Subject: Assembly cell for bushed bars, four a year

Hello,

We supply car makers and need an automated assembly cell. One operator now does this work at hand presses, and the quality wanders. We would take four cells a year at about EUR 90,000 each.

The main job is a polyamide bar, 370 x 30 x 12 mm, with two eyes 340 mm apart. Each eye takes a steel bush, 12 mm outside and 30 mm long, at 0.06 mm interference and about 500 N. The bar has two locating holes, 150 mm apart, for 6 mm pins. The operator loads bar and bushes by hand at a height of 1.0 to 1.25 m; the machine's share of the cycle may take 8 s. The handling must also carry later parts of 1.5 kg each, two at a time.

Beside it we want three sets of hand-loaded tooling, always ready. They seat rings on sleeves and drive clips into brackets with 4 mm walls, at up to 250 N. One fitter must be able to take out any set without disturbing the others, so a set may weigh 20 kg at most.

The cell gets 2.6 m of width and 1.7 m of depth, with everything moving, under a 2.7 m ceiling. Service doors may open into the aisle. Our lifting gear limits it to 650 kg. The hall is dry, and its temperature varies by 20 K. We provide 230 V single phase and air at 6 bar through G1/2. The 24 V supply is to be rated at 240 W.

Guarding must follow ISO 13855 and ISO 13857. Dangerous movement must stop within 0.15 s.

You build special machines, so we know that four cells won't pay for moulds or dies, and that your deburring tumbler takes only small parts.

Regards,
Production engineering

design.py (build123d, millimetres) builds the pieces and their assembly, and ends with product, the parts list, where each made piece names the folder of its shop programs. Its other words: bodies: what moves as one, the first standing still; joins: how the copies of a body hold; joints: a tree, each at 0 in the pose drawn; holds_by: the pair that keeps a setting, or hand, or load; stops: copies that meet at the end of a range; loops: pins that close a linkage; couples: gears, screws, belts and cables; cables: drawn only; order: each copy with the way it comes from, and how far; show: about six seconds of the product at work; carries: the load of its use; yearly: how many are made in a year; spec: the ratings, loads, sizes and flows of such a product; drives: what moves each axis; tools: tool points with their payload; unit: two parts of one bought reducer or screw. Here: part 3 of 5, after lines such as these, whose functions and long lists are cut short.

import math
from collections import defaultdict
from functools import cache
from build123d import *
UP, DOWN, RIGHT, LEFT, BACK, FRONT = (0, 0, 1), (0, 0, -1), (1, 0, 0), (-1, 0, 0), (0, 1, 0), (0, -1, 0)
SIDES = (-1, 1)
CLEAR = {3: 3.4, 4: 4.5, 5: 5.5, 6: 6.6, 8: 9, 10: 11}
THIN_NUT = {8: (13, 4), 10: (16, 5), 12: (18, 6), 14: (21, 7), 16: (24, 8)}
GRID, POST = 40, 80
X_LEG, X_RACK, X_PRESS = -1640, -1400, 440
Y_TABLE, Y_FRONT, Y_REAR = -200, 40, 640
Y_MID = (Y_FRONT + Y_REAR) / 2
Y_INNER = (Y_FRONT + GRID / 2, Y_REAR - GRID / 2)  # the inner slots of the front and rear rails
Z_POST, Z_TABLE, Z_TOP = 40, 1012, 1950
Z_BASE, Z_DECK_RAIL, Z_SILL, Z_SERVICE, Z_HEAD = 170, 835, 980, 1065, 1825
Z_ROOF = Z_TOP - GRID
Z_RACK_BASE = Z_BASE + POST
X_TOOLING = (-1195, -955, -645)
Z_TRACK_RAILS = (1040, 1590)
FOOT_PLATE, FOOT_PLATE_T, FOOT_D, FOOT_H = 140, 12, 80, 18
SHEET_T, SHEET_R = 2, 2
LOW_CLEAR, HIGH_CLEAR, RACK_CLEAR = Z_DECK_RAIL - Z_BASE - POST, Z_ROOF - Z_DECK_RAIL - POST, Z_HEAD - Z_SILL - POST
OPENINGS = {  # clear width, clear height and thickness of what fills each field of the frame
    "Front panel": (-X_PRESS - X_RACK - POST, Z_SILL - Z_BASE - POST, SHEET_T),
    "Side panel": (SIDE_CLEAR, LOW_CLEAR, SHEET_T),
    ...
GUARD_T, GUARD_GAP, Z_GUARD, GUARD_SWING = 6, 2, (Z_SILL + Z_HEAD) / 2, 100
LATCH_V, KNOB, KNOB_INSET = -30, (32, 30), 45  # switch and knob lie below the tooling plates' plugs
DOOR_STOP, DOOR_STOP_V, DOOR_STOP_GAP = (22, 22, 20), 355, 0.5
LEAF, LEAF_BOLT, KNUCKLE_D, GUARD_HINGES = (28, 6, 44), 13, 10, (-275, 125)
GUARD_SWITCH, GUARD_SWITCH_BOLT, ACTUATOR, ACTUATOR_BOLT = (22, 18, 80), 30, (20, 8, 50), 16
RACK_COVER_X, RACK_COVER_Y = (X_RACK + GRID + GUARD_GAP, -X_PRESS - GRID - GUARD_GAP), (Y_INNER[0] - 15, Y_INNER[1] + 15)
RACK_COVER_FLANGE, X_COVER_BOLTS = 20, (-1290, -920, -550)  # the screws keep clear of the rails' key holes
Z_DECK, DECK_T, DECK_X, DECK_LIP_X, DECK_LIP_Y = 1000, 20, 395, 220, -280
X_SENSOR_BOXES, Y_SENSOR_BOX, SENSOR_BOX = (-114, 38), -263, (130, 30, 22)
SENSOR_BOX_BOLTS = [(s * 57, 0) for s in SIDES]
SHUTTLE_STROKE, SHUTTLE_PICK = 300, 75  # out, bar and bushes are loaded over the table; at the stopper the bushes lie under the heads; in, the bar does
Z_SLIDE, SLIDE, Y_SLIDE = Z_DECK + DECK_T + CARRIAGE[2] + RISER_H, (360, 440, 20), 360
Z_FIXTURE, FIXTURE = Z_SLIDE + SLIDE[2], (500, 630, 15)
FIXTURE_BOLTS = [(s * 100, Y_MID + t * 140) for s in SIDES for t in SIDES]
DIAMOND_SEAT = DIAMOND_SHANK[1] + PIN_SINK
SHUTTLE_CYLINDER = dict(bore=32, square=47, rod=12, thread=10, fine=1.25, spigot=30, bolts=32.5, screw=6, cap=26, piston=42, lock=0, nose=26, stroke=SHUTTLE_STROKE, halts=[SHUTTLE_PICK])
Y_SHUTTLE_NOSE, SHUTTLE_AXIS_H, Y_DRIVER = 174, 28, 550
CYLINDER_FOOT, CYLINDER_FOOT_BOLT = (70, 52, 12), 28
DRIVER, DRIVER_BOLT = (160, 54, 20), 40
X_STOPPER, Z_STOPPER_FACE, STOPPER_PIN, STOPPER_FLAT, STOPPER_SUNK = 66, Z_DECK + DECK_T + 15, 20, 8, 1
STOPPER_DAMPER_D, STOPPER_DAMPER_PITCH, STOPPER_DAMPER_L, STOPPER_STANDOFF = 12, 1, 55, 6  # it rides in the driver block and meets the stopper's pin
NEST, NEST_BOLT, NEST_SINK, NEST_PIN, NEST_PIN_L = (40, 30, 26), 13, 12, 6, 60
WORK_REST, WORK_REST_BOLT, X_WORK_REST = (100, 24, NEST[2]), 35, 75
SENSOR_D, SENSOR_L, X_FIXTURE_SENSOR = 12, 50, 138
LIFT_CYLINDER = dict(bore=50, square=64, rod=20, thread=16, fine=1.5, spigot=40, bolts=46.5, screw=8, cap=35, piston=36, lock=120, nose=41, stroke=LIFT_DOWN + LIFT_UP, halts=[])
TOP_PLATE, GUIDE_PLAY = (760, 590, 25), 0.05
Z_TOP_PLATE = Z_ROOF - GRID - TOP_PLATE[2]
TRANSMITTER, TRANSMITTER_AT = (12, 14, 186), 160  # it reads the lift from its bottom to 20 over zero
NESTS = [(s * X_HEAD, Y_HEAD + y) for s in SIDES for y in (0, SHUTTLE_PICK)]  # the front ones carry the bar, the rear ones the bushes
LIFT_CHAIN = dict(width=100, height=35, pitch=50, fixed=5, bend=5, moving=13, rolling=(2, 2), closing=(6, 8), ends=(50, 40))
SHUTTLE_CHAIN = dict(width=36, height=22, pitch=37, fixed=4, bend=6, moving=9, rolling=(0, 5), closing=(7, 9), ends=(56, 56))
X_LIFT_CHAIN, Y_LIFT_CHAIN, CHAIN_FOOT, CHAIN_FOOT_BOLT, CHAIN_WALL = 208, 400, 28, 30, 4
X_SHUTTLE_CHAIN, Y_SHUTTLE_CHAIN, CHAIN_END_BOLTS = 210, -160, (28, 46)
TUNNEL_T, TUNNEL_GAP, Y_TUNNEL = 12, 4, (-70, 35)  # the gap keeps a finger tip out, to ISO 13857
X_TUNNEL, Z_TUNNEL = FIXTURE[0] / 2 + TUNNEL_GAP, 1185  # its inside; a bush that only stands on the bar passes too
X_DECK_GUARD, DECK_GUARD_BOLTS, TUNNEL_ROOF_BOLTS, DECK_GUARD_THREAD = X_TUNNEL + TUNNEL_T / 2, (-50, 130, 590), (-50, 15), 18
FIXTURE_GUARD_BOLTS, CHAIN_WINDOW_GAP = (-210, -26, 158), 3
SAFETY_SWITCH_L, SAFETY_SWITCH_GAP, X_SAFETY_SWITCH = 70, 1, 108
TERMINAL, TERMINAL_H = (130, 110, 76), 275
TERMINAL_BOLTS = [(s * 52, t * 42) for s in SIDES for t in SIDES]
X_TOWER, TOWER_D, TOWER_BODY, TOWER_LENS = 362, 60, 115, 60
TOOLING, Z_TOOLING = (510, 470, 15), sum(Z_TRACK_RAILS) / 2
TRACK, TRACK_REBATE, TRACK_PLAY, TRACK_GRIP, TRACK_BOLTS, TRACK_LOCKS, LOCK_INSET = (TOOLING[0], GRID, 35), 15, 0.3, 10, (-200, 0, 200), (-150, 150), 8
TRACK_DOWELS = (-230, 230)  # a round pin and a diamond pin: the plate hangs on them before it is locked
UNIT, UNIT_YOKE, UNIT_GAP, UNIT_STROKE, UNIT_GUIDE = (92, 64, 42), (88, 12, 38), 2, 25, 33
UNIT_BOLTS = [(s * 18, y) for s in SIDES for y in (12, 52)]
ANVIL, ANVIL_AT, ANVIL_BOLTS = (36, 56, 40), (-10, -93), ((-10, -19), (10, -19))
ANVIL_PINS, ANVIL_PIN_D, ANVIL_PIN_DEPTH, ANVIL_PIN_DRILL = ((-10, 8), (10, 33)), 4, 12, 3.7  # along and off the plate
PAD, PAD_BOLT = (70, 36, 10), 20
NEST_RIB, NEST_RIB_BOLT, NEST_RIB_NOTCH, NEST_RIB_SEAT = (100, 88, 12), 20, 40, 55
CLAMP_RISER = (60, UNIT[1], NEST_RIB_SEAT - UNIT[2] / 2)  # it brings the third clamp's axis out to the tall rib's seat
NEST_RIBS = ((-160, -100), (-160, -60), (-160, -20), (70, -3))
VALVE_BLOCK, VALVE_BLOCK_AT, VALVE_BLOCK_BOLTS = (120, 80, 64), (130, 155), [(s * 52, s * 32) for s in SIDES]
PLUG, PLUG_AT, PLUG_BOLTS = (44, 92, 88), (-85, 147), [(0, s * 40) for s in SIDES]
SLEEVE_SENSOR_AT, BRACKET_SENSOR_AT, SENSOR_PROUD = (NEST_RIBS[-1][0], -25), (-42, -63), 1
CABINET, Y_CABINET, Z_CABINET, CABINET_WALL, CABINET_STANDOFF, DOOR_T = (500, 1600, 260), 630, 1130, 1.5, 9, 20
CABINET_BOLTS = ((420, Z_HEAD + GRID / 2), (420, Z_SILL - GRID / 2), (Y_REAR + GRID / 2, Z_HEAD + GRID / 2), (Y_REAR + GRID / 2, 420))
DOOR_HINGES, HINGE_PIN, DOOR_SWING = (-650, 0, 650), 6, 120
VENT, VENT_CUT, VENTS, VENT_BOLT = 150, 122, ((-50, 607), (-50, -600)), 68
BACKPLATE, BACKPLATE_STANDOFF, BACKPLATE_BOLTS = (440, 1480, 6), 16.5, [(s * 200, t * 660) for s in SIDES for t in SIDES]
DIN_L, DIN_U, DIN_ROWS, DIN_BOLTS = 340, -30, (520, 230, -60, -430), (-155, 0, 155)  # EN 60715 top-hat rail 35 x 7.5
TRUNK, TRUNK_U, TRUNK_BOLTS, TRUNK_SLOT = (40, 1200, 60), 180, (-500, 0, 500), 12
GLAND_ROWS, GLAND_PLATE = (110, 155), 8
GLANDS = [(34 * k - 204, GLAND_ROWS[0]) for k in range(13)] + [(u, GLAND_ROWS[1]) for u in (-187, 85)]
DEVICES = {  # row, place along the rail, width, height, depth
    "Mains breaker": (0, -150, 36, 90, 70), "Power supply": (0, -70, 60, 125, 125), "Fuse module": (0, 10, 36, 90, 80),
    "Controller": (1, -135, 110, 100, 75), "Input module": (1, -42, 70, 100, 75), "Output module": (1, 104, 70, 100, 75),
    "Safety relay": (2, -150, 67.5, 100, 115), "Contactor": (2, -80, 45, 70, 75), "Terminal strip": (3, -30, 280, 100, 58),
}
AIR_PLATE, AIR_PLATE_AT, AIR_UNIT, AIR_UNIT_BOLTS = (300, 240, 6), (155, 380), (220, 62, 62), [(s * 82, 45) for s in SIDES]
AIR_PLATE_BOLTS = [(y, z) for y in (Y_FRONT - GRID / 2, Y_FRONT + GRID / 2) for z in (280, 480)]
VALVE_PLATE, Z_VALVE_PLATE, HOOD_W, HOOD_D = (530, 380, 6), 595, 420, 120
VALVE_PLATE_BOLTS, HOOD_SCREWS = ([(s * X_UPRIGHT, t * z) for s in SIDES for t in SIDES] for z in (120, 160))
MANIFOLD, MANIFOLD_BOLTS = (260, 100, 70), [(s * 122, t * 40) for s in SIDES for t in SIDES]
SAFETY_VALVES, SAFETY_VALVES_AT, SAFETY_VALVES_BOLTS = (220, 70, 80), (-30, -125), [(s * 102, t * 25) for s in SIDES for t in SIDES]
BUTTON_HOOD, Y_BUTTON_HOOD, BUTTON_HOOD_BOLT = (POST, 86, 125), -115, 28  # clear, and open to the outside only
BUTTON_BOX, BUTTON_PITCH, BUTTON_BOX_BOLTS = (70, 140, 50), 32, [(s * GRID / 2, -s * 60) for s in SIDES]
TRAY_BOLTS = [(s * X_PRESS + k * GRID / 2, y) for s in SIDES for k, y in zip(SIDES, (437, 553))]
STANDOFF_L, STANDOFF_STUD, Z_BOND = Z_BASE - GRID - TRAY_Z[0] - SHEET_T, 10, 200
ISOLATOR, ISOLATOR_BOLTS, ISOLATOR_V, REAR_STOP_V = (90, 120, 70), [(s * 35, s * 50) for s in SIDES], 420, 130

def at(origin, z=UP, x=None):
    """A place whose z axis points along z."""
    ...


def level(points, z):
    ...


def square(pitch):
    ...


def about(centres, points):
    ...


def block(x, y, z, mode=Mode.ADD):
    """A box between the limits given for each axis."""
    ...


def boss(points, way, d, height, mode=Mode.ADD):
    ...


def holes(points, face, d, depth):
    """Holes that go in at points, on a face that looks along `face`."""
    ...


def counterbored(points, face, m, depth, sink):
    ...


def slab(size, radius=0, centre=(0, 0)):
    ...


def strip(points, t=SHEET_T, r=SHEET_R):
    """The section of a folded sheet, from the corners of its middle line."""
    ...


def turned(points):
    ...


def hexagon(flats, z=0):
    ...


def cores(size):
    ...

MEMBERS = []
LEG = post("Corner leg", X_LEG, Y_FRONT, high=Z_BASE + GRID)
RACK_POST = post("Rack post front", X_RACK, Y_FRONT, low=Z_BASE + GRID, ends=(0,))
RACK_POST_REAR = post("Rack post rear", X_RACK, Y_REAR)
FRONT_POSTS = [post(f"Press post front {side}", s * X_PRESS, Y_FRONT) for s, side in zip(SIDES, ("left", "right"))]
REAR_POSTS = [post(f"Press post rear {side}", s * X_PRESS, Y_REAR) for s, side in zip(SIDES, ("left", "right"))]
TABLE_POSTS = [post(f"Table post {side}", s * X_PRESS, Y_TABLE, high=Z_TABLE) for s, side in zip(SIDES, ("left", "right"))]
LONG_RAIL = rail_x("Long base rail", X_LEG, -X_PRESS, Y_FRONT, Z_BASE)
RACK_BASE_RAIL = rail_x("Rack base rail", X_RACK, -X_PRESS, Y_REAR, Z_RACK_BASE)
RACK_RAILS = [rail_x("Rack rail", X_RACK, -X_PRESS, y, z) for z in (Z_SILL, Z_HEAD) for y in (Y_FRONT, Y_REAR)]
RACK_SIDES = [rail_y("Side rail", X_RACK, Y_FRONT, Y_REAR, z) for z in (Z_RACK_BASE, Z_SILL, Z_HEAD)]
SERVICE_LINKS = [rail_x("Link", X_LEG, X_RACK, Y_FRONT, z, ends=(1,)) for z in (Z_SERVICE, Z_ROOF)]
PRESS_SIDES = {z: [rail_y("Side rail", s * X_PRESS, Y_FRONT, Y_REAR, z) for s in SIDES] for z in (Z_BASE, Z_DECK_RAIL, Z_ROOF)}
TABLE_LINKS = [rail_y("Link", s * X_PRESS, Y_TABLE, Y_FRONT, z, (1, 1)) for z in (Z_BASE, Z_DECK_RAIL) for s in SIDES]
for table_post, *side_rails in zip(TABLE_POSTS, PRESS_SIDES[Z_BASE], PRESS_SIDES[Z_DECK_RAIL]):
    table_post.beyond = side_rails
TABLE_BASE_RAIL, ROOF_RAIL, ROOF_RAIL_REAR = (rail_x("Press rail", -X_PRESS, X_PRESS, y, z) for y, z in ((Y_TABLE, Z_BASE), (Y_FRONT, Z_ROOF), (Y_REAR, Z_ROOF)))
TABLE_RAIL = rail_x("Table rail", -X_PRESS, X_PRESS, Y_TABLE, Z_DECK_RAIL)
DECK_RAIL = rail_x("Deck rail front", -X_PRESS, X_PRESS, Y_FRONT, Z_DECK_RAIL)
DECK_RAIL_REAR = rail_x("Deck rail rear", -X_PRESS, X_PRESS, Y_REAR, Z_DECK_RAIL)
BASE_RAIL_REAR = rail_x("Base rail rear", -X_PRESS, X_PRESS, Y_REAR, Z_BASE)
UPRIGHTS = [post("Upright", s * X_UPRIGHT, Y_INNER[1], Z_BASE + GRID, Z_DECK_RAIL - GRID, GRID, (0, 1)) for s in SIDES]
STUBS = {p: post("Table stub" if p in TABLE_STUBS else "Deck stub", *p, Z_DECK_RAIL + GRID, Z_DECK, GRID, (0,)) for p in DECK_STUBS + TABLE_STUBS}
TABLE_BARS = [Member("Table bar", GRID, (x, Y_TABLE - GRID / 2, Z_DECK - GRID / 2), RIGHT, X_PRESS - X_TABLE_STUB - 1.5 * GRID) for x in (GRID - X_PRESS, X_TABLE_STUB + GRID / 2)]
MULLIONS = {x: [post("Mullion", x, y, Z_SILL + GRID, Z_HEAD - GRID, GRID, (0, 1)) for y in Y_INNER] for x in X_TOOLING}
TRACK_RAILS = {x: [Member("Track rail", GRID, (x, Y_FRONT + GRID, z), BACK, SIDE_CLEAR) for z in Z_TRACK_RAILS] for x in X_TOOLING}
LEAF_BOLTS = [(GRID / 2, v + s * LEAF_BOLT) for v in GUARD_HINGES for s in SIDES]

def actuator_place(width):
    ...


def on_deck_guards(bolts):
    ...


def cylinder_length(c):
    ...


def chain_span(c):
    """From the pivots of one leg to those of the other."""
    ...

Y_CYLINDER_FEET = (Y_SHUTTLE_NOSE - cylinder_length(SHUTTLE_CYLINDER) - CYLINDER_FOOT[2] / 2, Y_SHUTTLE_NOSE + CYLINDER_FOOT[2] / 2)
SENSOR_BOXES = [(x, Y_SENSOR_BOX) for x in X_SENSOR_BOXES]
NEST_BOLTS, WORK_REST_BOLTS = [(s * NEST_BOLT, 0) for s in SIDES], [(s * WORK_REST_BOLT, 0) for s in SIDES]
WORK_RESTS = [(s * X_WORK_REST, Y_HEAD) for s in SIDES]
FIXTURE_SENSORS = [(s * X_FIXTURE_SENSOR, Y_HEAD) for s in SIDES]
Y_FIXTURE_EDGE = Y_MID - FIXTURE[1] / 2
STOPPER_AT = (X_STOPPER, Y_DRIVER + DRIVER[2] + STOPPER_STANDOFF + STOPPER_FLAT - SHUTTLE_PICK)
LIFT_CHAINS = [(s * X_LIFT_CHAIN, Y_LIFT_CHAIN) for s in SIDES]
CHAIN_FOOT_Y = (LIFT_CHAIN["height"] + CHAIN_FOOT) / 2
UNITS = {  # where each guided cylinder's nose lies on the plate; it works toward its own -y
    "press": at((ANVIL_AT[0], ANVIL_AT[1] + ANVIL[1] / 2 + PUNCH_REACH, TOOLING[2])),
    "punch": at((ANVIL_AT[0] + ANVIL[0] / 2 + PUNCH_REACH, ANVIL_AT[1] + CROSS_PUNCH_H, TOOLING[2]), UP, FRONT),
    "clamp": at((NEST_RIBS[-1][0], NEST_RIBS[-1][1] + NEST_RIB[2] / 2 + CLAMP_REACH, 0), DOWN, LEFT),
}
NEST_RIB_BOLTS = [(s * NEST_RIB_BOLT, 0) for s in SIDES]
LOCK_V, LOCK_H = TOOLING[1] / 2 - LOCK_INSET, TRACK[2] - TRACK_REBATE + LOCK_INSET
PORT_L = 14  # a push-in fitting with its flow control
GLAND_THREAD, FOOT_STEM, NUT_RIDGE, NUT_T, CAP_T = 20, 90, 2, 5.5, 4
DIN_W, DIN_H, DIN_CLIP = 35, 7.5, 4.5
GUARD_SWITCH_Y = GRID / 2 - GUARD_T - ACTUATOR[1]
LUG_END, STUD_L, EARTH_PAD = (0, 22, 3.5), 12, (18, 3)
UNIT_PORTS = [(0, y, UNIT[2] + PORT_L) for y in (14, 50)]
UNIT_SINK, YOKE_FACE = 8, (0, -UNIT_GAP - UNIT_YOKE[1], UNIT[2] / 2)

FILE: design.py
def make_guided_cylinder():
    w, length, h = UNIT
    with BuildPart() as p:
        block((-w / 2, w / 2), (0, length), (0, h))
        chamfer(p.edges().filter_by(Axis.Y), 2)
        boss(UNIT_PORTS, DOWN, 10, PORT_L)
        holes([(s * UNIT_GUIDE, 0, h / 2) for s in SIDES], FRONT, 12.06, length)
        holes([(0, 0, h / 2)], FRONT, 10.06, 10)
        holes([(0, 10, h / 2)], FRONT, 25, UNIT_STROKE + 19)
        counterbored(level(UNIT_BOLTS, h), UP, 6, h, UNIT_SINK)
    return p.part


def make_yoke():
    w, t, h = UNIT_YOKE
    x, y, z = YOKE_FACE
    with BuildPart() as p:
        block((-w / 2, w / 2), (y, y + t), (z - h / 2, z + h / 2))
        boss([(s * UNIT_GUIDE, y + t, z) for s in SIDES], BACK, 12, UNIT[1] + UNIT_GAP)
        boss([(0, y + t, z)], BACK, 10, UNIT_GAP + 10 + UNIT_STROKE)
        boss([(0, 10 + UNIT_STROKE, z)], BACK, 24.94, 19)
        holes([YOKE_FACE], FRONT, 8, t)
        holes([(s * PAD_BOLT, y, z) for s in SIDES], FRONT, 5, t)
    return p.part


def chain_cheeks(c, pivot, far, pin):
    """One end of a link's two sides, from its pivot to x = far: the inner layer with the pin, or the outer one with the eye."""
    h, layer, play = c["height"], CHAIN_WALL / 2, 0.3 * pin
    for s in SIDES:
        low = s * (c["width"] / 2 - layer * (1 + pin))
        boss([(pivot, 0, low)], (0, 0, s), h, layer - play)
        block((pivot, far), (-h / 2, h / 2), (low, low + s * (layer - play)))
        if pin:
            boss([(pivot, 0, low)], (0, 0, s), h / 3, CHAIN_WALL)
        else:
            boss([(pivot, 0, low)], (0, 0, s), h / 3 + 0.2, layer, Mode.SUBTRACT)


def make_chain_link(c):
    """x runs from its eye to its pin; y points to the outside of the bend."""
    pitch, h, inside = c["pitch"], c["height"], c["width"] / 2 - CHAIN_WALL / 2
    with BuildPart() as p:
        chain_cheeks(c, 0, pitch - h / 2 - 0.5, False)
        chain_cheeks(c, pitch, h / 2 + 0.5, True)
        block((pitch * 0.38, pitch * 0.62), (-h / 2, 3 - h / 2), (-inside, inside))
        block((pitch * 0.74, pitch * 0.98), (h / 2 - 3, h / 2), (0.5 - inside, inside - 0.5))
    return p.part


def make_lift_chain_end(moving):
    """An upright end bracket; its pivot is the origin."""
    c, s = LIFT_CHAIN, SIDES[moving]
    far, h, half = s * c["ends"][moving], c["height"], c["width"] / 2
    with BuildPart() as p:
        chain_cheeks(c, 0, far, not moving)
        block((far, far - s * CHAIN_WALL), (-h / 2, h / 2 + CHAIN_FOOT), (-half, half))
        holes([(far, CHAIN_FOOT_Y, k * CHAIN_FOOT_BOLT) for k in SIDES], (s, 0, 0), CLEAR[6], CHAIN_WALL)
    return p.part


SHUTTLE_CHAIN_SEAT = (chain_span(SHUTTLE_CHAIN) - (Z_FIXTURE + FIXTURE[2] - Z_DECK)) / 2


def make_shuttle_chain_end(moving):
    """A flat end bracket; its pivot is the origin."""
    c, s = SHUTTLE_CHAIN, SIDES[moving]
    far, half = s * c["ends"][moving], c["width"] / 2
    with BuildPart() as p:
        chain_cheeks(c, 0, far, not moving)
        block((s * 18, far), (-SHUTTLE_CHAIN_SEAT, CHAIN_WALL - SHUTTLE_CHAIN_SEAT), (-half, half))
        holes([(s * x, -SHUTTLE_CHAIN_SEAT, 0) for x in CHAIN_END_BOLTS], FRONT, CLEAR[5], CHAIN_WALL)
    return p.part


def make_valve_terminal():
    w, h, d = TERMINAL
    with BuildPart() as p:
        extrude(slab(TERMINAL, 3), d)
        with Locations(*[(13 * k - 45.5, -h / 4, d) for k in range(8)]):
            Box(1, h / 2 - 10, 2, mode=Mode.SUBTRACT)  # the seams between its valves
        holes(level(TERMINAL_BOLTS, 0), DOWN, 5, 12)
    return p.part

def make_terminal_cover():
    w, h, d = TERMINAL
    with BuildPart() as p:
        extrude(Pos(0, h / 4 - 4, d) * slab((w - 10, h / 2 - 8), 2), 4)
    return p.part


def make_terminal_plug():
    w, h, d = TERMINAL
    with BuildPart() as p:
        block((-5, 50), (h / 2, h / 2 + 20), (20, 50))
        block((-15, 25), (h / 2 + 20, h / 2 + 52), (24, 46))
        chamfer(p.edges().filter_by(Axis.Z).group_by(Axis.Y)[-1], 8)
    return p.part


def make_silencer():
    with BuildPart() as p:
        boss([(TERMINAL[0] / 2, -5, 45)], RIGHT, 16, 14)
        boss([(TERMINAL[0] / 2 + 22, 10, 45)], FRONT, 24, 55)
    return p.part


def make_tower_foot():
    with BuildPart() as p:
        extrude(slab((50, 64), 12), 10)
        boss([(0, 0, 0)], UP, 26, 40)
        holes([(0, s * GRID / 2, 0) for s in SIDES], DOWN, CLEAR[5], 10)
    return p.part


def make_tower_body():
    with BuildPart() as p:
        revolve(turned([(0, 40), (13, 40), (TOWER_D / 2, 60), (TOWER_D / 2, TOWER_BODY), (0, TOWER_BODY)]), Axis.Z)
    return p.part


def make_tower_lens():
    with BuildPart() as p:
        boss([(0, 0, 0)], UP, TOWER_D, TOWER_LENS)
        chamfer(p.edges().filter_by(GeomType.CIRCLE), 2)
    return p.part


def housing(size, bolts, m, radius=3):
    """A closed unit that screws go through."""
    with BuildPart() as p:
        extrude(slab(size, radius), size[2])
        holes(level(bolts, 0), DOWN, CLEAR[m], size[2])
    return p.part


def make_sensor_box():
    with BuildPart() as p:
        add(housing(SENSOR_BOX, SENSOR_BOX_BOLTS, 5))
        boss([(18 * k - 36, SENSOR_BOX[1] / 2, 11) for k in range(5)], BACK, 10, 5)
        boss([(24 * k - 36, 0, SENSOR_BOX[2]) for k in range(4)], UP, 14, 24)
    return p.part


def make_valve_block():
    w, h, d = VALVE_BLOCK
    with BuildPart() as p:
        add(housing((w, h, 14), VALVE_BLOCK_BOLTS, 5))
        with Locations(*[(30 * k, 0, 14) for k in (-1, 0, 1)]):
            Box(28, h, d - 14, align=(Align.CENTER, Align.CENTER, Align.MIN))
    return p.part


def make_multipole_plug():
    w, h, d = PLUG
    with BuildPart() as p:
        add(housing((w, h, 6), PLUG_BOLTS, 5))
        extrude(slab((w - 4, h - 24), 6), d)
        chamfer(p.edges().group_by(Axis.Z)[-1], 4)
    return p.part


def make_valve_manifold():
    w, h, d = MANIFOLD
    with BuildPart() as p:
        add(housing((w, h, 10), MANIFOLD_BOLTS, 5))
        block((16 - w / 2, w / 2 - 16), (-h / 2, h / 2), (10, 45))
        with Locations(*[(27 * k - 94.5, 0, 45) for k in range(8)]):
            Box(25, h - 10, d - 45, align=(Align.CENTER, Align.CENTER, Align.MIN))
    return p.part


def make_safety_valves():
    w, h, d = SAFETY_VALVES
    with BuildPart() as p:
        add(housing((w, h, 10), SAFETY_VALVES_BOLTS, 5))
        block((16 - w / 2, w / 2 - 16), (-h / 2, h / 2), (10, 45))
        with Locations(*[(62 * k, 0, 45) for k in (-1, 0, 1)]):
            Box(58, h - 10, d - 45, align=(Align.CENTER, Align.CENTER, Align.MIN))
    return p.part


def make_air_service_unit():
    """Shut-off valve, filter regulator with gauge, pressure switch, soft-start and dump valve."""
    w, h, d = AIR_UNIT
    with BuildPart() as p:
        add(housing(AIR_UNIT, [(x, 0) for x, _ in AIR_UNIT_BOLTS], 6))
        boss([(20, -h / 2, d / 2)], FRONT, 48, 110)
        boss([(20, h / 2, d / 2)], BACK, 44, 50)
        boss([(20, 0, d)], UP, 50, 22)
        boss([(85, h / 2, d / 2)], BACK, 32, 24)
        block((-100, -70), (h / 2, h / 2 + 44), (16, 46))
    return p.part


def make_button_box():
    return housing(BUTTON_BOX, BUTTON_BOX_BOLTS, 5, 6)


def make_stop_button():
    with BuildPart() as p:
        revolve(turned([(0, 0), (14, 0), (14, 12), (20, 14), (20, 22), (14, 27), (0, 28)]), Axis.Z)
    return p.part


def make_start_button():
    with BuildPart() as p:
        revolve(turned([(0, 0), (15, 0), (15, 9), (12, 11), (0, 11)]), Axis.Z)
    return p.part


def make_button_hood():
    """It stands against the inside of a link, at x = 0, and reaches out over the start button; z = 0 is the link's upper face."""
    w, length, h = BUTTON_HOOD
    with BuildPart() as p:
        extrude(Plane.XZ * strip([(-1.5, 5 - GRID), (-1.5, h - 1.5), (w, h - 1.5)], 3, 6), length / 2, both=True)
        holes([(0, s * BUTTON_HOOD_BOLT, -GRID / 2) for s in SIDES], RIGHT, CLEAR[5], 3)
    return p.part


def make_isolator():
    return housing(ISOLATOR, ISOLATOR_BOLTS, 5, 6)


def make_isolator_knob():
    with BuildPart() as p:
        boss([(0, 0, 0)], UP, 56, 10)
        extrude(slab((12, 60), 4), 30)
    return p.part


CABINET_FEET = [(Y_CABINET - y, z - Z_CABINET) for y, z in CABINET_BOLTS]
WALL_UNITS = [(ISOLATOR_V, ISOLATOR_BOLTS), (REAR_STOP_V, BUTTON_BOX_BOLTS)]
WALL_NUTS = [(-CABINET[0] / 2, v + y, CABINET[2] / 2 + x) for v, bolts in WALL_UNITS for x, y in bolts]
GLAND_SEATS = [(u, -CABINET[1] / 2, w) for u, w in GLANDS]
EARTH_STUD, DOOR_STUD, BOND_STUD = (165, -770, CABINET_WALL + EARTH_PAD[1]), (-210, -450, DOOR_T - SHEET_T), (0, -CABINET[1] / 2 - EARTH_PAD[1], 40)
DOOR_AXIS = (-CABINET[0] / 2 - 8, 0, CABINET[2] + 10)


def make_cabinet():
    """It lies on its back: x across, y up, z toward the door."""
    w, h, d, t = *CABINET, CABINET_WALL
    with BuildPart() as p:
        extrude(slab(CABINET, 2), d)
        block((t - w / 2, w / 2 - t), (t - h / 2, h / 2 - t), (t, d - t), Mode.SUBTRACT)
        block((20 - w / 2, w / 2 - 20), (20 - h / 2, h / 2 - 20), (t, d), Mode.SUBTRACT)
        boss(level(CABINET_FEET, 0), DOWN, 30, CABINET_STANDOFF)
        holes(level(CABINET_FEET, t), UP, CLEAR[8], CABINET_STANDOFF + t)
        boss(level(BACKPLATE_BOLTS, t), UP, 18, BACKPLATE_STANDOFF)
        holes(level(BACKPLATE_BOLTS, t + BACKPLATE_STANDOFF), UP, 8, 18)
        block((-220, 220), (-h / 2, GLAND_PLATE - h / 2), (GLAND_ROWS[0] - 22, GLAND_ROWS[1] + 22))
        holes(GLAND_SEATS, FRONT, GLAND_THREAD, GLAND_PLATE)
        boss(WALL_NUTS, RIGHT, 12, 9)
        holes(WALL_NUTS, LEFT, 5, 9)
        holes([(-w / 2, v, d / 2) for v, _ in WALL_UNITS], LEFT, 28, t)
        for stud, way in ((EARTH_STUD, Vector(UP)), (BOND_STUD, Vector(FRONT))):
            boss([stud], -way, *EARTH_PAD)  # left free of paint
            boss([stud], way, 8, STUD_L)
        for v in DOOR_HINGES:
            for s in SIDES:
                block((DOOR_AXIS[0] - 6, -w / 2), (v + s * 15.5, v + s * 30), (d - 14, d))
                block((DOOR_AXIS[0] - 6, DOOR_AXIS[0] + 6), (v + s * 15.5, v + s * 30), (d, DOOR_AXIS[2] + 6))
            holes([(DOOR_AXIS[0], v + 30, DOOR_AXIS[2])], BACK, HINGE_PIN - 0.03, 60)
    return p.part


VENT_SCREWS = about(VENTS, square(2 * VENT_BOLT))


def make_cabinet_door():
    w, h, _ = CABINET
    with BuildPart() as p:
        extrude(slab((w - 12, h - 12)), 5)  # its foamed seal
        extrude(Plane.XY.offset(5) * slab((w - 2, h - 2), 3), DOOR_T - 5)
        block((14 - w / 2, w / 2 - 14), (14 - h / 2, h / 2 - 14), (0, DOOR_T - SHEET_T), Mode.SUBTRACT)
        for vent in VENTS:
            extrude(slab((VENT_CUT, VENT_CUT), 0, vent), DOOR_T, mode=Mode.SUBTRACT)
        boss(level(VENT_SCREWS, DOOR_T), DOWN, 9, 7)  # weld nuts
        boss([DOOR_STUD], DOWN, 8, STUD_L)
        holes(level(VENT_SCREWS, DOOR_T), UP, 4, 7)
        for v in DOOR_HINGES:
            block((DOOR_AXIS[0] - 6, 3 - w / 2), (v - 15, v + 15), (5, 16))
            holes([(DOOR_AXIS[0], v + 15, DOOR_AXIS[2] - CABINET[2])], BACK, HINGE_PIN + 0.1, 30)
        boss([(w / 2 - 35, v, DOOR_T) for v in (-650, -250)], UP, 28, 4)  # quarter-turn locks
    return p.part


def make_vent(depth):
    """A louvred grille on the door, with a filter mat or a fan behind it."""
    with BuildPart() as p:
        extrude(slab((VENT, VENT), 6), 8)
        extrude(slab((VENT_CUT - 1, VENT_CUT - 1)), -depth)
        with Locations(*[(0, 13 * k - 52, 8) for k in range(9)]):
            Box(VENT_CUT - 10, 8, 2 * depth + 20, mode=Mode.SUBTRACT)
        holes(level(square(2 * VENT_BOLT), 8), UP, CLEAR[4], 8)
        holes(level(square(2 * VENT_BOLT), 8), UP, 9, 5)
    return p.part


def make_gland():
    with BuildPart() as p:
        extrude(hexagon(24), 14)
        boss([(0, 0, -GLAND_PLATE)], UP, GLAND_THREAD, GLAND_PLATE + 25)
        holes([(0, 0, 25)], UP, 10.2, GLAND_PLATE + 25)
    return p.part


def make_din_rail():
    with BuildPart() as p:
        block((-DIN_L / 2, DIN_L / 2), (-13.5, 13.5), (0, DIN_H))
        block((-DIN_L / 2, DIN_L / 2), (-DIN_W / 2, DIN_W / 2), (DIN_H - 1, DIN_H))
        block((-DIN_L / 2, DIN_L / 2), (-12.5, 12.5), (1, DIN_H), Mode.SUBTRACT)
        holes([(u, 0, 0) for u in DIN_BOLTS], DOWN, CLEAR[5], 1)
    return p.part


def make_trunking():
    """Its middle screw locates it; the outer two sit in slots of its floor, so that it may grow."""
    w, length, h = TRUNK
    with BuildPart() as p:
        extrude(slab(TRUNK), h)
        block((2 - w / 2, w / 2 - 2), (-length / 2, length / 2), (2, h), Mode.SUBTRACT)
        with Locations(*[(0, 50 * k - 600, h) for k in range(25)]):
            Box(w, 14, 2 * h - 24, mode=Mode.SUBTRACT)
        holes([(0, TRUNK_BOLTS[1], 0)], DOWN, CLEAR[5], 2)
        with BuildSketch():
            with Locations(*[(0, v) for v in TRUNK_BOLTS[::2]]):
                SlotOverall(TRUNK_SLOT, CLEAR[5], rotation=90)
        extrude(amount=2, mode=Mode.SUBTRACT)
    return p.part


def make_device(name):
    """A unit that clips on the top-hat rail, with terminals on both shoulders."""
    _, _, w, h, d = DEVICES[name]
    with BuildPart() as p:
        extrude(slab((w, h)), d * 0.75)
        extrude(slab((w, h * 0.55)), d)
        block((-w / 2, w / 2), (-DIN_W / 2, DIN_W / 2), (0, DIN_CLIP), Mode.SUBTRACT)
        count = int(w // 12)
        holes([(12 * (k - (count - 1) / 2), s * h * 0.39, d * 0.75) for k in range(count) for s in SIDES], UP, 4.4, 5)
    return p.part


# ---------------------------------------------------------------- where each copy goes, in the order of assembly

PLACES, BODIES, JOINS, GROUPS = defaultdict(list), defaultdict(list, frame=[]), [], []
HERE = Location()


def copy(piece, place, body="frame"):
    PLACES[piece].append(place)
    name = f"{piece}-{len(PLACES[piece])}"
    if body != "frame":
        BODIES[body].append(name)
    return name


def last(piece):
    return f"{piece}-{len(PLACES[piece])}"


def point(place, p):
    return tuple(round(v, 3) for v in (place * Pos(*p)).position)


def heading(place, way):
    return tuple(round(a - b, 3) for a, b in zip(point(place, tuple(way)), point(place, (0, 0, 0))))


def put(names, way=UP, travel=60):
    return [{"put": names, "from": list(way), "travel": travel}]


def mount(piece, place, way=UP, travel=60, body="frame"):
    return put([copy(piece, place, body)], way, travel)


def group(name, steps, way=UP, travel=100):
    """What is built on the bench first, and then put in as one."""
    GROUPS.append(name)
    name = f"{name} {GROUPS.count(name)}"
    return [{"group": name, "steps": steps}] + put(["@" + name], way, travel)


def screws(piece, place, points, face=UP, body="frame"):
    """Screws whose heads bear at points of the piece at place, on a face that looks along `face`."""
    return put([copy(piece, place * at(p, face), body) for p in points], heading(place, face), float(piece.rpartition("x")[2]) + 10)


def pressed(piece, places, into, way=None, body="frame"):
    """Pins that are pressed into the latest copy of a piece; they come along their own z unless a way is given."""
    names = [copy(piece, place, body) for place in places]
    JOINS.extend([name, last(into), "press"] for name in names)
    return put(names, way or heading(places[0], UP), 70)


def slot_nuts(bar, m, points, face):
    """Slid in from the member's end."""
    return put([copy(f"Slot nut M{m}", at(p, face, tuple(bar.way))) for p in points], bar.way, bar.length + 30)


def prepared(bar):
    """A member with its connector screws started, and their plates turned along the slots that they will run in."""
    steps = mount(bar.piece, bar.place)
    for end in bar.ends:
        heads, face = bar.connectors(end), UP if end else DOWN
        out, along = heading(bar.place, face), next(host.way for host in MEMBERS if host.holds(bar, heads[0]))
        steps += put([copy("Connector plate", at(point(bar.place, head), out, tuple(along))) for head in heads], out, 20)
        steps += screws("Button screw M8x20", bar.place, heads, face)
    return steps


def hang(bar, *extras, way=UP, travel=None):
    """Its connectors slide along the slots, and are tightened through the key holes."""
    return group(bar.piece, prepared(bar) + [step for extra in extras for step in extra], way, travel or Z_TOP + 100 - bar.place.position.Z)


def stand(bar):
    plate = bar.place * Pos(0, 0, -FOOT_PLATE_T)
    floor = bar.place * Pos(0, 0, -Z_POST)
    foot = mount("Levelling foot", floor) + mount("Thin nut M16", plate * Pos(0, 0, -THIN_NUT[16][1]), UP, FOOT_STEM)
    steps = prepared(bar) + mount("Foot plate", plate, DOWN) + screws("Button screw M8x30", plate, level(cores(POST), 0), DOWN) + group("foot", foot, DOWN)
    return group(bar.piece, steps)


def glaze(piece, centre, face, way=UP, travel=None):
    place = at(centre, face, BACK if face == RIGHT else RIGHT)
    steps = mount(piece, place * Pos(0, 0, -OPENINGS[piece][2] / 2)) + [{"put": [copy(piece + " gasket", place)], "in_place": "wound"}]
    return group(piece, steps, way, travel or Z_TOP + 100 - centre[2] + OPENINGS[piece][1] / 2)


def sensor(place, seat, body="frame"):
    """A proximity switch screwed through a plate, and locked by a nut at seat."""
    return mount("Proximity switch", place, heading(place, UP), 60, body) + mount("Thin nut M12x1", seat, heading(seat, UP), 30, body)


TOOLING_PLACES = [at((x - TOOLING[2] / 2, Y_MID, Z_TOOLING), RIGHT, BACK) for x in X_TOOLING]
LARGE_PLATE, UNIT_AXES = len(X_TOOLING) - 1, {}


def unit_place(k, job):
    """Where a guided cylinder lies on tooling plate k."""
    return UNITS[job] * Pos(0, 0, CLAMP_RISER[2] * (job == "clamp" and k == LARGE_PLATE))


def tooling_plate(k):
    plate, t = TOOLING_PLACES[k], TOOLING[2]
    steps = mount("Tooling plate", plate)
    for x, y in NEST_RIBS:
        steps += mount("Nest rib" if k == LARGE_PLATE else "Short nest rib", plate * at((x, y - NEST_RIB[2] / 2, 0), BACK, RIGHT), LEFT)
    steps += screws("Cap screw M5x30", plate, level(about(NEST_RIBS, NEST_RIB_BOLTS), t))
    anvil = plate * Pos(*ANVIL_AT, t)
    bench = mount("Anvil", anvil) + pressed("Dowel 4x20", [anvil * at((x, ANVIL[1] / 2 - ANVIL_PIN_DEPTH, z), BACK) for x, z in ANVIL_PINS], "Anvil")
    steps += group("anvil", bench, RIGHT, 60) + screws("Cap screw M6x50", anvil, level(ANVIL_BOLTS, ANVIL[2]))
    for job, spot in UNITS.items():
        unit, body, raised = plate * unit_place(k, job), f"{job} {k + 1}", job == "clamp" and k == LARGE_PLATE
        face = unit * at(YOKE_FACE, FRONT, RIGHT)
        UNIT_AXES[body] = (unit, [copy("Guided cylinder", unit), copy("Yoke", unit, body)])
        bench = put(UNIT_AXES[body][1]) + mount("Clamp pad" if job == "clamp" else "Punch", face, heading(face, UP), 30, body)
        if job == "clamp":
            bench += screws("Cap screw M5x12", face, [(s * PAD_BOLT, 0, PAD[2] - 6) for s in SIDES], UP, body)
        if raised:
            steps += mount("Clamp riser", plate * spot, LEFT)
        steps += group("guided cylinder", bench, heading(unit, UP)) + screws("Cap screw M6x80" if raised else "Cap screw M6x45", unit, level(UNIT_BOLTS, UNIT[2] - UNIT_SINK))
    valves, plug = plate * Pos(*VALVE_BLOCK_AT, t), plate * Pos(*PLUG_AT, t)
    steps += mount("Valve block", valves, RIGHT) + screws("Cap screw M5x25", valves, level(VALVE_BLOCK_BOLTS, 14))
    steps += mount("Multipole plug", plug, RIGHT) + screws("Cap screw M5x16", plug, level(PLUG_BOLTS, 6))
    steps += sensor(plate * at((*SLEEVE_SENSOR_AT, SENSOR_L - SENSOR_PROUD), DOWN), plate * Pos(*SLEEVE_SENSOR_AT, t))
    return steps + sensor(plate * Pos(*BRACKET_SENSOR_AT, t + SENSOR_PROUD - SENSOR_L), plate * at((*BRACKET_SENSOR_AT, 0), DOWN))


def rack_frame(k):
    """A tooling plate between its two tracks and two mullions."""
    x, steps, lip = X_TOOLING[k], tooling_plate(k), SIDES[k == LARGE_PLATE]  # each plate comes off toward the wider door, once its lead and its hose are unplugged
    for bar, z, face in zip(TRACK_RAILS[x], Z_TRACK_RAILS, (UP, DOWN)):
        track = at((x, Y_MID, z + face[2] * GRID / 2), face, (0, lip * face[2], 0))
        nuts, bench = slot_nuts(bar, 6, [point(track, (u, 0, 0)) for u in TRACK_BOLTS], face), mount("Track", track, face)
        if face == DOWN:
            for piece, u, start in zip(("Dowel 6x28", "Small diamond pin"), TRACK_DOWELS, (TRACK[1] / 2, TOOLING[2] / 2 + DIAMOND_SEAT)):
                bench += pressed(piece, [track * at((u, -start, LOCK_H), BACK)], "Track")
        steps += hang(bar, nuts, bench, screws("Cap screw M6x20", track, [(u, 0, TRACK_GRIP) for u in TRACK_BOLTS]), way=(lip, 0, 0), travel=130)
        steps += screws("Cap screw M6x25", track, [(u, -TRACK[1] / 2, LOCK_H) for u in TRACK_LOCKS], FRONT)
    return steps + [step for bar in MULLIONS[x] for step in hang(bar, travel=RACK_CLEAR + 50)]


FIELD_EDGES = [X_RACK + GRID, *[x + s * GRID / 2 for x in X_TOOLING for s in SIDES], -X_PRESS - GRID]
FIELDS = ("Narrow", "Middle", "Wide", "Narrow")
DOORS = [Pos(FIELD_EDGES[max(1, 2 * k)], Y_FRONT - LEAF[1], Z_GUARD) * Rot(0, 180 * (k == 0), 0) for k in range(len(FIELDS))]  # the first one hangs head down, and opens the other way
GUARD_SWITCHES = [door * Pos(OPENINGS[field + " pane"][0], LEAF[1] + GUARD_T + ACTUATOR[1], LATCH_V) for door, field in zip(DOORS, FIELDS)]


def guard(k):
    """A door of the rack, with its hinges, its knob, its switch, and a stop behind each corner that no hinge holds."""
    door, switch, body, inside, bar = DOORS[k], GUARD_SWITCHES[k], f"door {k + 1}", LEAF[1] + GUARD_T, MULLIONS[X_TOOLING[0]][0]
    width, slot = OPENINGS[FIELDS[k] + " pane"][0], LEAF[1] + GRID / 2
    stops = [door * Pos(width, slot, s * DOOR_STOP_V) for s in SIDES] + [door * at((0, slot, DOOR_STOP_V), DOWN, LEFT)]
    nuts = [point(switch, (0, GUARD_SWITCH_Y, s * GUARD_SWITCH_BOLT)) for s in SIDES] + [point(stop, (0, 0, 0)) for stop in stops]
    steps = slot_nuts(bar, 5, nuts[:-1], heading(door, LEFT)) + slot_nuts(bar, 5, nuts[-1:], heading(door, RIGHT))
    steps += mount("Guard switch", switch, FRONT) + screws("Button screw M5x30", switch, [(-GUARD_SWITCH[0], GUARD_SWITCH_Y, s * GUARD_SWITCH_BOLT) for s in SIDES], LEFT)
    for stop in stops:
        steps += mount("Door stop", stop, heading(stop, LEFT), 30) + screws("Button screw M5x30", stop, [(-DOOR_STOP[0], 0, 0)], LEFT)
    bench = mount(FIELDS[k] + " door", door * at((0, inside, 0), FRONT), FRONT, body=body)
    for v in GUARD_HINGES:
        bench += put([copy("Fixed leaf", door * Pos(0, 0, v)), copy("Moving leaf", door * Pos(0, 0, v), body)], FRONT)
    actuator, knob = door * Pos(actuator_place(width), inside, LATCH_V), door * at((width - KNOB_INSET, LEAF[1], LATCH_V), FRONT)
    bench += screws("Button screw M5x12", door, [(u, inside, v) for u, v in LEAF_BOLTS], BACK, body) + mount("Guard actuator", actuator, BACK, body=body)
    bench += screws("Button screw M5x12", actuator, [(0, -GUARD_T, s * ACTUATOR_BOLT) for s in SIDES], FRONT, body)
    bench += mount("Door knob", knob, FRONT, body=body) + screws("Button screw M5x16", knob, [(0, 0, -GUARD_T)], DOWN, body)
    return steps + group("guard door", bench, FRONT) + screws("Button screw M5x16", door, [(-u, 0, v) for u, v in LEAF_BOLTS], FRONT)


def rack():
    pane = lambda k, way: glaze(FIELDS[k] + " pane", ((FIELD_EDGES[2 * k] + FIELD_EDGES[2 * k + 1]) / 2, Y_INNER[1], Z_GUARD), FRONT, way, 60)
    steps = rack_frame(0) + pane(0, LEFT)
    for k in (1, 2):
        steps += pane(k, RIGHT) + group("rack frame", rack_frame(k), RIGHT, 200)
    steps += pane(3, RIGHT) + slot_nuts(MULLIONS[X_TOOLING[0]][0], 5, [point(door, (-u, LEAF[1], v)) for door in DOORS for u, v in LEAF_BOLTS], FRONT)
    steps += [step for k in range(len(FIELDS)) for step in guard(k)] + [step for bar in RACK_RAILS[:2] for step in hang(bar, way=RIGHT, travel=1000)]
    for bar, y in zip(RACK_RAILS[2:], Y_INNER):
        steps += hang(bar, slot_nuts(bar, 6, [(x, y, Z_HEAD + GRID) for x in X_COVER_BOLTS], UP), way=RIGHT, travel=1000)
    steps = group("rack", steps, UP, Z_TOP - Z_SILL + 100) + mount("Rack cover", at((0, RACK_COVER_Y[1], Z_HEAD + GRID), FRONT), UP, 100)
    return steps + screws("Button screw M6x12", HERE, [(x, y, Z_HEAD + GRID + SHEET_T) for x in X_COVER_BOLTS for y in Y_INNER])


def stubs(y):
    """They slide along their rail from its nearer end."""
    return [step for (x, at_y), bar in STUBS.items() if at_y == y for step in hang(bar, way=(math.copysign(1, x), 0, 0), travel=250)]


Z_LOW, Z_HIGH = (Z_BASE + Z_DECK_RAIL) / 2, (Z_DECK_RAIL + Z_ROOF) / 2
VALVE_PLATE_PLACE = at((0, Y_REAR - GRID, Z_VALVE_PLATE), FRONT)


def rear_wall():
    steps = prepared(BASE_RAIL_REAR)
    for s, bar in zip(SIDES, UPRIGHTS):
        steps += hang(bar, slot_nuts(bar, 6, [point(VALVE_PLATE_PLACE, (x, y, 0)) for x, y in VALVE_PLATE_BOLTS if x * s > 0], FRONT), way=(s, 0, 0), travel=250)
    steps += glaze("Rear panel", (0, Y_REAR + GRID / 2, Z_LOW), FRONT, UP, 60) + hang(DECK_RAIL_REAR, stubs(Y_INNER[1]), way=RIGHT, travel=900)
    return group("rear wall", steps, UP, Z_TOP)


def cabinet_nuts(bar, low, high):
    y_wanted = Y_REAR + GRID / 2 if bar is RACK_POST_REAR else CABINET_BOLTS[0][0]
    spots = [(X_RACK - GRID, y, z) for y, z in CABINET_BOLTS if y == y_wanted and low < z < high]
    return slot_nuts(bar, 8, spots, LEFT) if spots else []


BUTTONS = [Pos(s * X_PRESS, (Y_TABLE + Y_FRONT) / 2, Z_DECK_RAIL + GRID) for s in SIDES]
BUTTON_HOODS = [at((s * (X_PRESS - GRID), Y_BUTTON_HOOD, Z_DECK_RAIL + GRID), UP, (s, 0, 0)) for s in SIDES]
BOND = at((X_RACK - GRID, Y_REAR - GRID / 2, Z_BOND), LEFT, DOWN) * Pos(0, 0, 1)


def frame():
    steps = [step for bar in FRONT_POSTS + REAR_POSTS + TABLE_POSTS + [RACK_POST_REAR, LEG] for step in stand(bar)]
    steps += slot_nuts(RACK_POST_REAR, 8, [point(BOND, (0, 0, -1))], LEFT)
    steps += hang(LONG_RAIL, hang(RACK_POST, way=LEFT, travel=350))
    steps += hang(TABLE_LINKS[0]) + hang(TABLE_LINKS[1])
    for link, box, hood in zip(TABLE_LINKS[2:], BUTTONS, BUTTON_HOODS):
        steps += hang(link, slot_nuts(link, 5, [point(box, (x, y, 0)) for x, y in BUTTON_BOX_BOLTS], UP),
                      slot_nuts(link, 5, [point(hood, (0, s * BUTTON_HOOD_BOLT, -GRID / 2)) for s in SIDES], heading(hood, LEFT)))
    for s, bar in zip(SIDES, PRESS_SIDES[Z_BASE]):
        steps += hang(bar, slot_nuts(bar, 6, [(x, y, Z_BASE - GRID) for x, y in TRAY_BOLTS if x * s > 0], DOWN))
    for bar in (TABLE_BASE_RAIL, RACK_BASE_RAIL, RACK_SIDES[0]):
        steps += hang(bar)
    steps += rear_wall() + glaze("Side panel", (GRID / 2 - X_PRESS, Y_MID, Z_LOW), RIGHT) + hang(PRESS_SIDES[Z_DECK_RAIL][0]) + hang(PRESS_SIDES[Z_DECK_RAIL][1])
    steps += hang(DECK_RAIL, stubs(Y_INNER[0])) + hang(TABLE_RAIL, stubs(Y_TABLE - GRID / 2)) + hang(TABLE_BARS[0]) + hang(TABLE_BARS[1])
    steps += glaze("Front panel", ((X_RACK - X_PRESS) / 2, Y_FRONT - GRID / 2, (Z_BASE + Z_SILL) / 2), FRONT)
    steps += glaze("Rack end panel", (X_RACK - GRID / 2, Y_MID, (Z_RACK_BASE + Z_SILL) / 2), RIGHT)
    steps += glaze("Rack rear panel", ((X_RACK - X_PRESS) / 2, Y_REAR + GRID / 2, (Z_RACK_BASE + Z_SILL) / 2), FRONT)
    steps += slot_nuts(RACK_POST, 6, [(X_RACK - GRID, y, z) for y, z in AIR_PLATE_BOLTS], LEFT) + hang(SERVICE_LINKS[0]) + hang(SERVICE_LINKS[1])
    steps += hang(RACK_SIDES[1], cabinet_nuts(RACK_SIDES[1], Z_SILL - GRID, Z_SILL + GRID)) + glaze("End pane", (X_RACK - GRID / 2, Y_MID, Z_GUARD), RIGHT)
    steps += hang(RACK_SIDES[2], cabinet_nuts(RACK_SIDES[2], Z_HEAD - GRID, Z_HEAD + GRID))
    return steps + cabinet_nuts(RACK_POST_REAR, 0, Z_TOP) + rack()


CHAIN_JOINTS, CHAIN_LOOPS = [], []


class Chain:
    """An energy chain from the frame to a moving body. The links that roll through the bend are bodies of their own; the others stand fast on their leg"""

    def __init__(self, name, kind, c, start, body):
        self.kind, self.c, self.body, self.links = kind, c, body, []
        first, final = c["fixed"] - c["rolling"][0], c["fixed"] + c["bend"] - 1 + c["rolling"][1]
        self.start, place, before = start, start, "frame"
        for k in range(c["fixed"] + c["bend"] - 1 + c["moving"]):
            turn = self.turn(k, 0)
            place *= Rot(0, 0, -turn)
            own = "frame" if k < first else f"{name} link {k + 1}" if k < final else body
            if first <= k < final:
                CHAIN_JOINTS.append({"name": own, "type": "hinge", "on": before, "moves": own, "at": point(place, (0, 0, 0)), "axis": LEFT, "range": [-turn - 3, 50 - turn], "limp": True})
            if k == final:
                CHAIN_LOOPS.append({"between": [before, body], "at": point(place, (0, 0, 0)), "axis": LEFT})
            self.links.append((own, place))
            place, before = place * Pos(c["pitch"], 0, 0), own
        self.end = place

    def turn(self, k, travel):
        """The angle at link k's eye: the bend rolls along the chain half as far as its end travels."""
        start = self.c["fixed"] + travel / 2 / self.c["pitch"]
        return 180 / self.c["bend"] * max(0, min(k + 1, start + self.c["bend"]) - max(k, start))

    def pose(self, travel):
        """Its hinges at this travel, but for two in the bend, which close the loop."""
        return {body: round(self.turn(k, travel) - self.turn(k, 0), 1) for k, (body, _) in enumerate(self.links) if body not in ("frame", self.body) and k not in self.c["closing"]}

    def bracket(self, moving):
        piece, place, body = (self.kind + " moving end", self.end, self.body) if moving else (self.kind + " fixed end", self.start, "frame")
        s = SIDES[moving]
        if self.c is LIFT_CHAIN:
            heads = [(s * (self.c["ends"][moving] - CHAIN_WALL), CHAIN_FOOT_Y, k * CHAIN_FOOT_BOLT) for k in SIDES]
            return mount(piece, place, UP, 120, body) + screws("Cap screw M6x16", place, heads, (-s, 0, 0), body)
        heads = [(s * x, CHAIN_WALL - SHUTTLE_CHAIN_SEAT, 0) for x in CHAIN_END_BOLTS]
        return mount(piece, place, heading(place, BACK), 60, body) + screws("Button screw M5x16", place, heads, BACK, body)

    def laid(self):
        names = [copy(self.kind + " link", place, body) for body, place in self.links]
        JOINS.extend([a, b, "linked"] for a, b, (one, _), (other, _) in zip(names, names[1:], self.links, self.links[1:]) if one == other)
        return [{"put": [name], "in_place": "opened"} for name in names]

    def way(self, across):
        """The way of a lead through the links."""
        return [[body, point(place, (self.c["pitch"] / 2, 0, across)), heading(place, RIGHT)] for body, place in self.links]


Z_ROOF_DECK = Z_TOP_PLATE + TOP_PLATE[2]

CARRIER_CHAINS = [Chain(f"{side} chain", "Lift chain", LIFT_CHAIN, at((x, y, Z_ROOF_DECK + LIFT_CHAIN["ends"][0]), RIGHT, UP), "carrier") for side, (x, y) in zip(("left", "right"), LIFT_CHAINS)]
FIXTURE_CHAIN = Chain("shuttle chain", "Shuttle chain", SHUTTLE_CHAIN, at((X_SHUTTLE_CHAIN, Y_SHUTTLE_CHAIN, Z_DECK - SHUTTLE_CHAIN_SEAT), RIGHT, FRONT), "shuttle")
DECK = Pos(0, 0, Z_DECK)
Z_DECK_TOP = Z_DECK + DECK_T
Z_SHUTTLE_AXIS = Z_DECK_TOP + SHUTTLE_AXIS_H
SHUTTLE_CASE, LIFT_CASE = at((0, Y_SHUTTLE_NOSE, Z_SHUTTLE_AXIS), FRONT, UP), at((0, Y_MID, Z_TOP_PLATE + TOP_PLATE[2]))
STOPPER_CASE, TRANSMITTER_PLACE = DECK * Pos(*STOPPER_AT), LIFT_CASE * at((6 - LIFT_CYLINDER["square"] / 2, 0, TRANSMITTER_AT), UP, BACK)
SENSOR_BOX_PLACES = [at((x, y, Z_DECK), DOWN) for x, y in SENSOR_BOXES]
Z_SAFETY_SWITCH = Z_SLIDE - SAFETY_SWITCH_GAP - SAFETY_SWITCH_L


def switch_spots(c):
    """A switch at each end of the stroke, and one where a stopper halts the piston between them."""
    rod_end, cap_end = c["lock"] + c["cap"] + 20, cylinder_length(c) - c["cap"] - 20
    return [(0, c["square"] / 2 - 6, z) for z in (rod_end, cap_end, *[rod_end + halt for halt in c["halts"]])]


def cylinder(name, c, case, out, body, nut):
    """The cylinder with its switches and the lock nut on its rod, which stands out by `out` of its stroke."""
    rod = case * Pos(0, 0, -c["nose"] - out)
    steps = put([copy(name + " cylinder", case), copy(name + " rod", rod, body)])
    for spot in switch_spots(c):
        steps += mount("Cylinder switch", case * Pos(spot), heading(case, BACK), 20)
        JOINS.append([last("Cylinder switch"), last(name + " cylinder"), "clamp"])
    return steps + mount(nut, rod * Pos(0, 0, -THIN_NUT[c["thread"]][1]), heading(case, DOWN), 50, body)


def shuttle_drive():
    c, foot_t = SHUTTLE_CYLINDER, CYLINDER_FOOT[2]
    steps = cylinder("Shuttle", c, SHUTTLE_CASE, SHUTTLE_STROKE, "shuttle", "Thin nut M10x1.25")
    for y, way, z in zip(Y_CYLINDER_FEET, (FRONT, BACK), (foot_t, 0)):
        foot = at((0, y + foot_t / 2, Z_DECK_TOP), FRONT)
        steps += mount("Cylinder foot", foot, way, 400) + screws("Cap screw M6x25", foot, level(about([(0, SHUTTLE_AXIS_H)], square(c["bolts"])), z), UP if z else DOWN)
    seat = at((0, Y_DRIVER, Z_SHUTTLE_AXIS), FRONT)
    steps += mount("Shuttle coupling", seat, BACK, 40, "shuttle") + mount("Thin nut M10x1.25", seat, BACK, 30, "shuttle")
    steps += mount("Driver block", at((0, Y_DRIVER, Z_SLIDE), BACK), BACK, 30, "shuttle")
    damper = at((X_STOPPER, Y_DRIVER + DRIVER[2] + STOPPER_STANDOFF, Z_STOPPER_FACE), FRONT)
    steps += mount("Stopper damper", damper, FRONT, body="shuttle") + mount("Thin nut M12x1", damper * Pos(0, 0, STOPPER_STANDOFF + DRIVER[2]), FRONT, body="shuttle")
    return group("shuttle drive", steps)


def fixture():
    plate, t = Pos(0, 0, Z_FIXTURE), FIXTURE[2]
    steps = mount("Fixture plate", plate, body="shuttle")
    for piece, spots, size, bolts in (("Nest", NESTS, NEST, NEST_BOLTS), ("Work rest", WORK_RESTS, WORK_REST, WORK_REST_BOLTS)):
        for x, y in spots:
            steps += pressed("Nest pin", [plate * Pos(x, y, 0)], "Fixture plate", body="shuttle") + mount(piece, plate * Pos(x, y, t), body="shuttle")
            steps += screws("Cap screw M5x25", plate * Pos(x, y, t), level(bolts, size[2] - NEST_SINK), UP, "shuttle")
    for x, y in FIXTURE_SENSORS:
        steps += sensor(plate * Pos(x, y, t + 10 - SENSOR_L), plate * Pos(x, y, t), "shuttle")
    return group("fixture", steps) + screws("Cap screw M8x20", plate, level(FIXTURE_BOLTS, t - 9), UP, "shuttle")


def tunnel():
    screen, lid = at((0, Y_FIXTURE_EDGE, Z_FIXTURE), FRONT), Pos(0, 0, Z_TUNNEL)
    steps = mount("Fixture guard", screen, FRONT, body="shuttle") + screws("Button screw M5x16", screen, [(x, FIXTURE[2] / 2, GUARD_T) for x in FIXTURE_GUARD_BOLTS], UP, "shuttle")
    for s in SIDES:
        steps += mount("Deck guard", at((s * X_DECK_GUARD - TUNNEL_T / 2, 0, Z_DECK_TOP), RIGHT), UP, 100)
        steps += screws("Cap screw M5x35", DECK, [(s * X_DECK_GUARD, y, 0) for y in DECK_GUARD_BOLTS], DOWN)
    return steps + mount("Tunnel roof", lid) + screws("Cap screw M5x25", lid, level(on_deck_guards(TUNNEL_ROOF_BOLTS), TUNNEL_T))
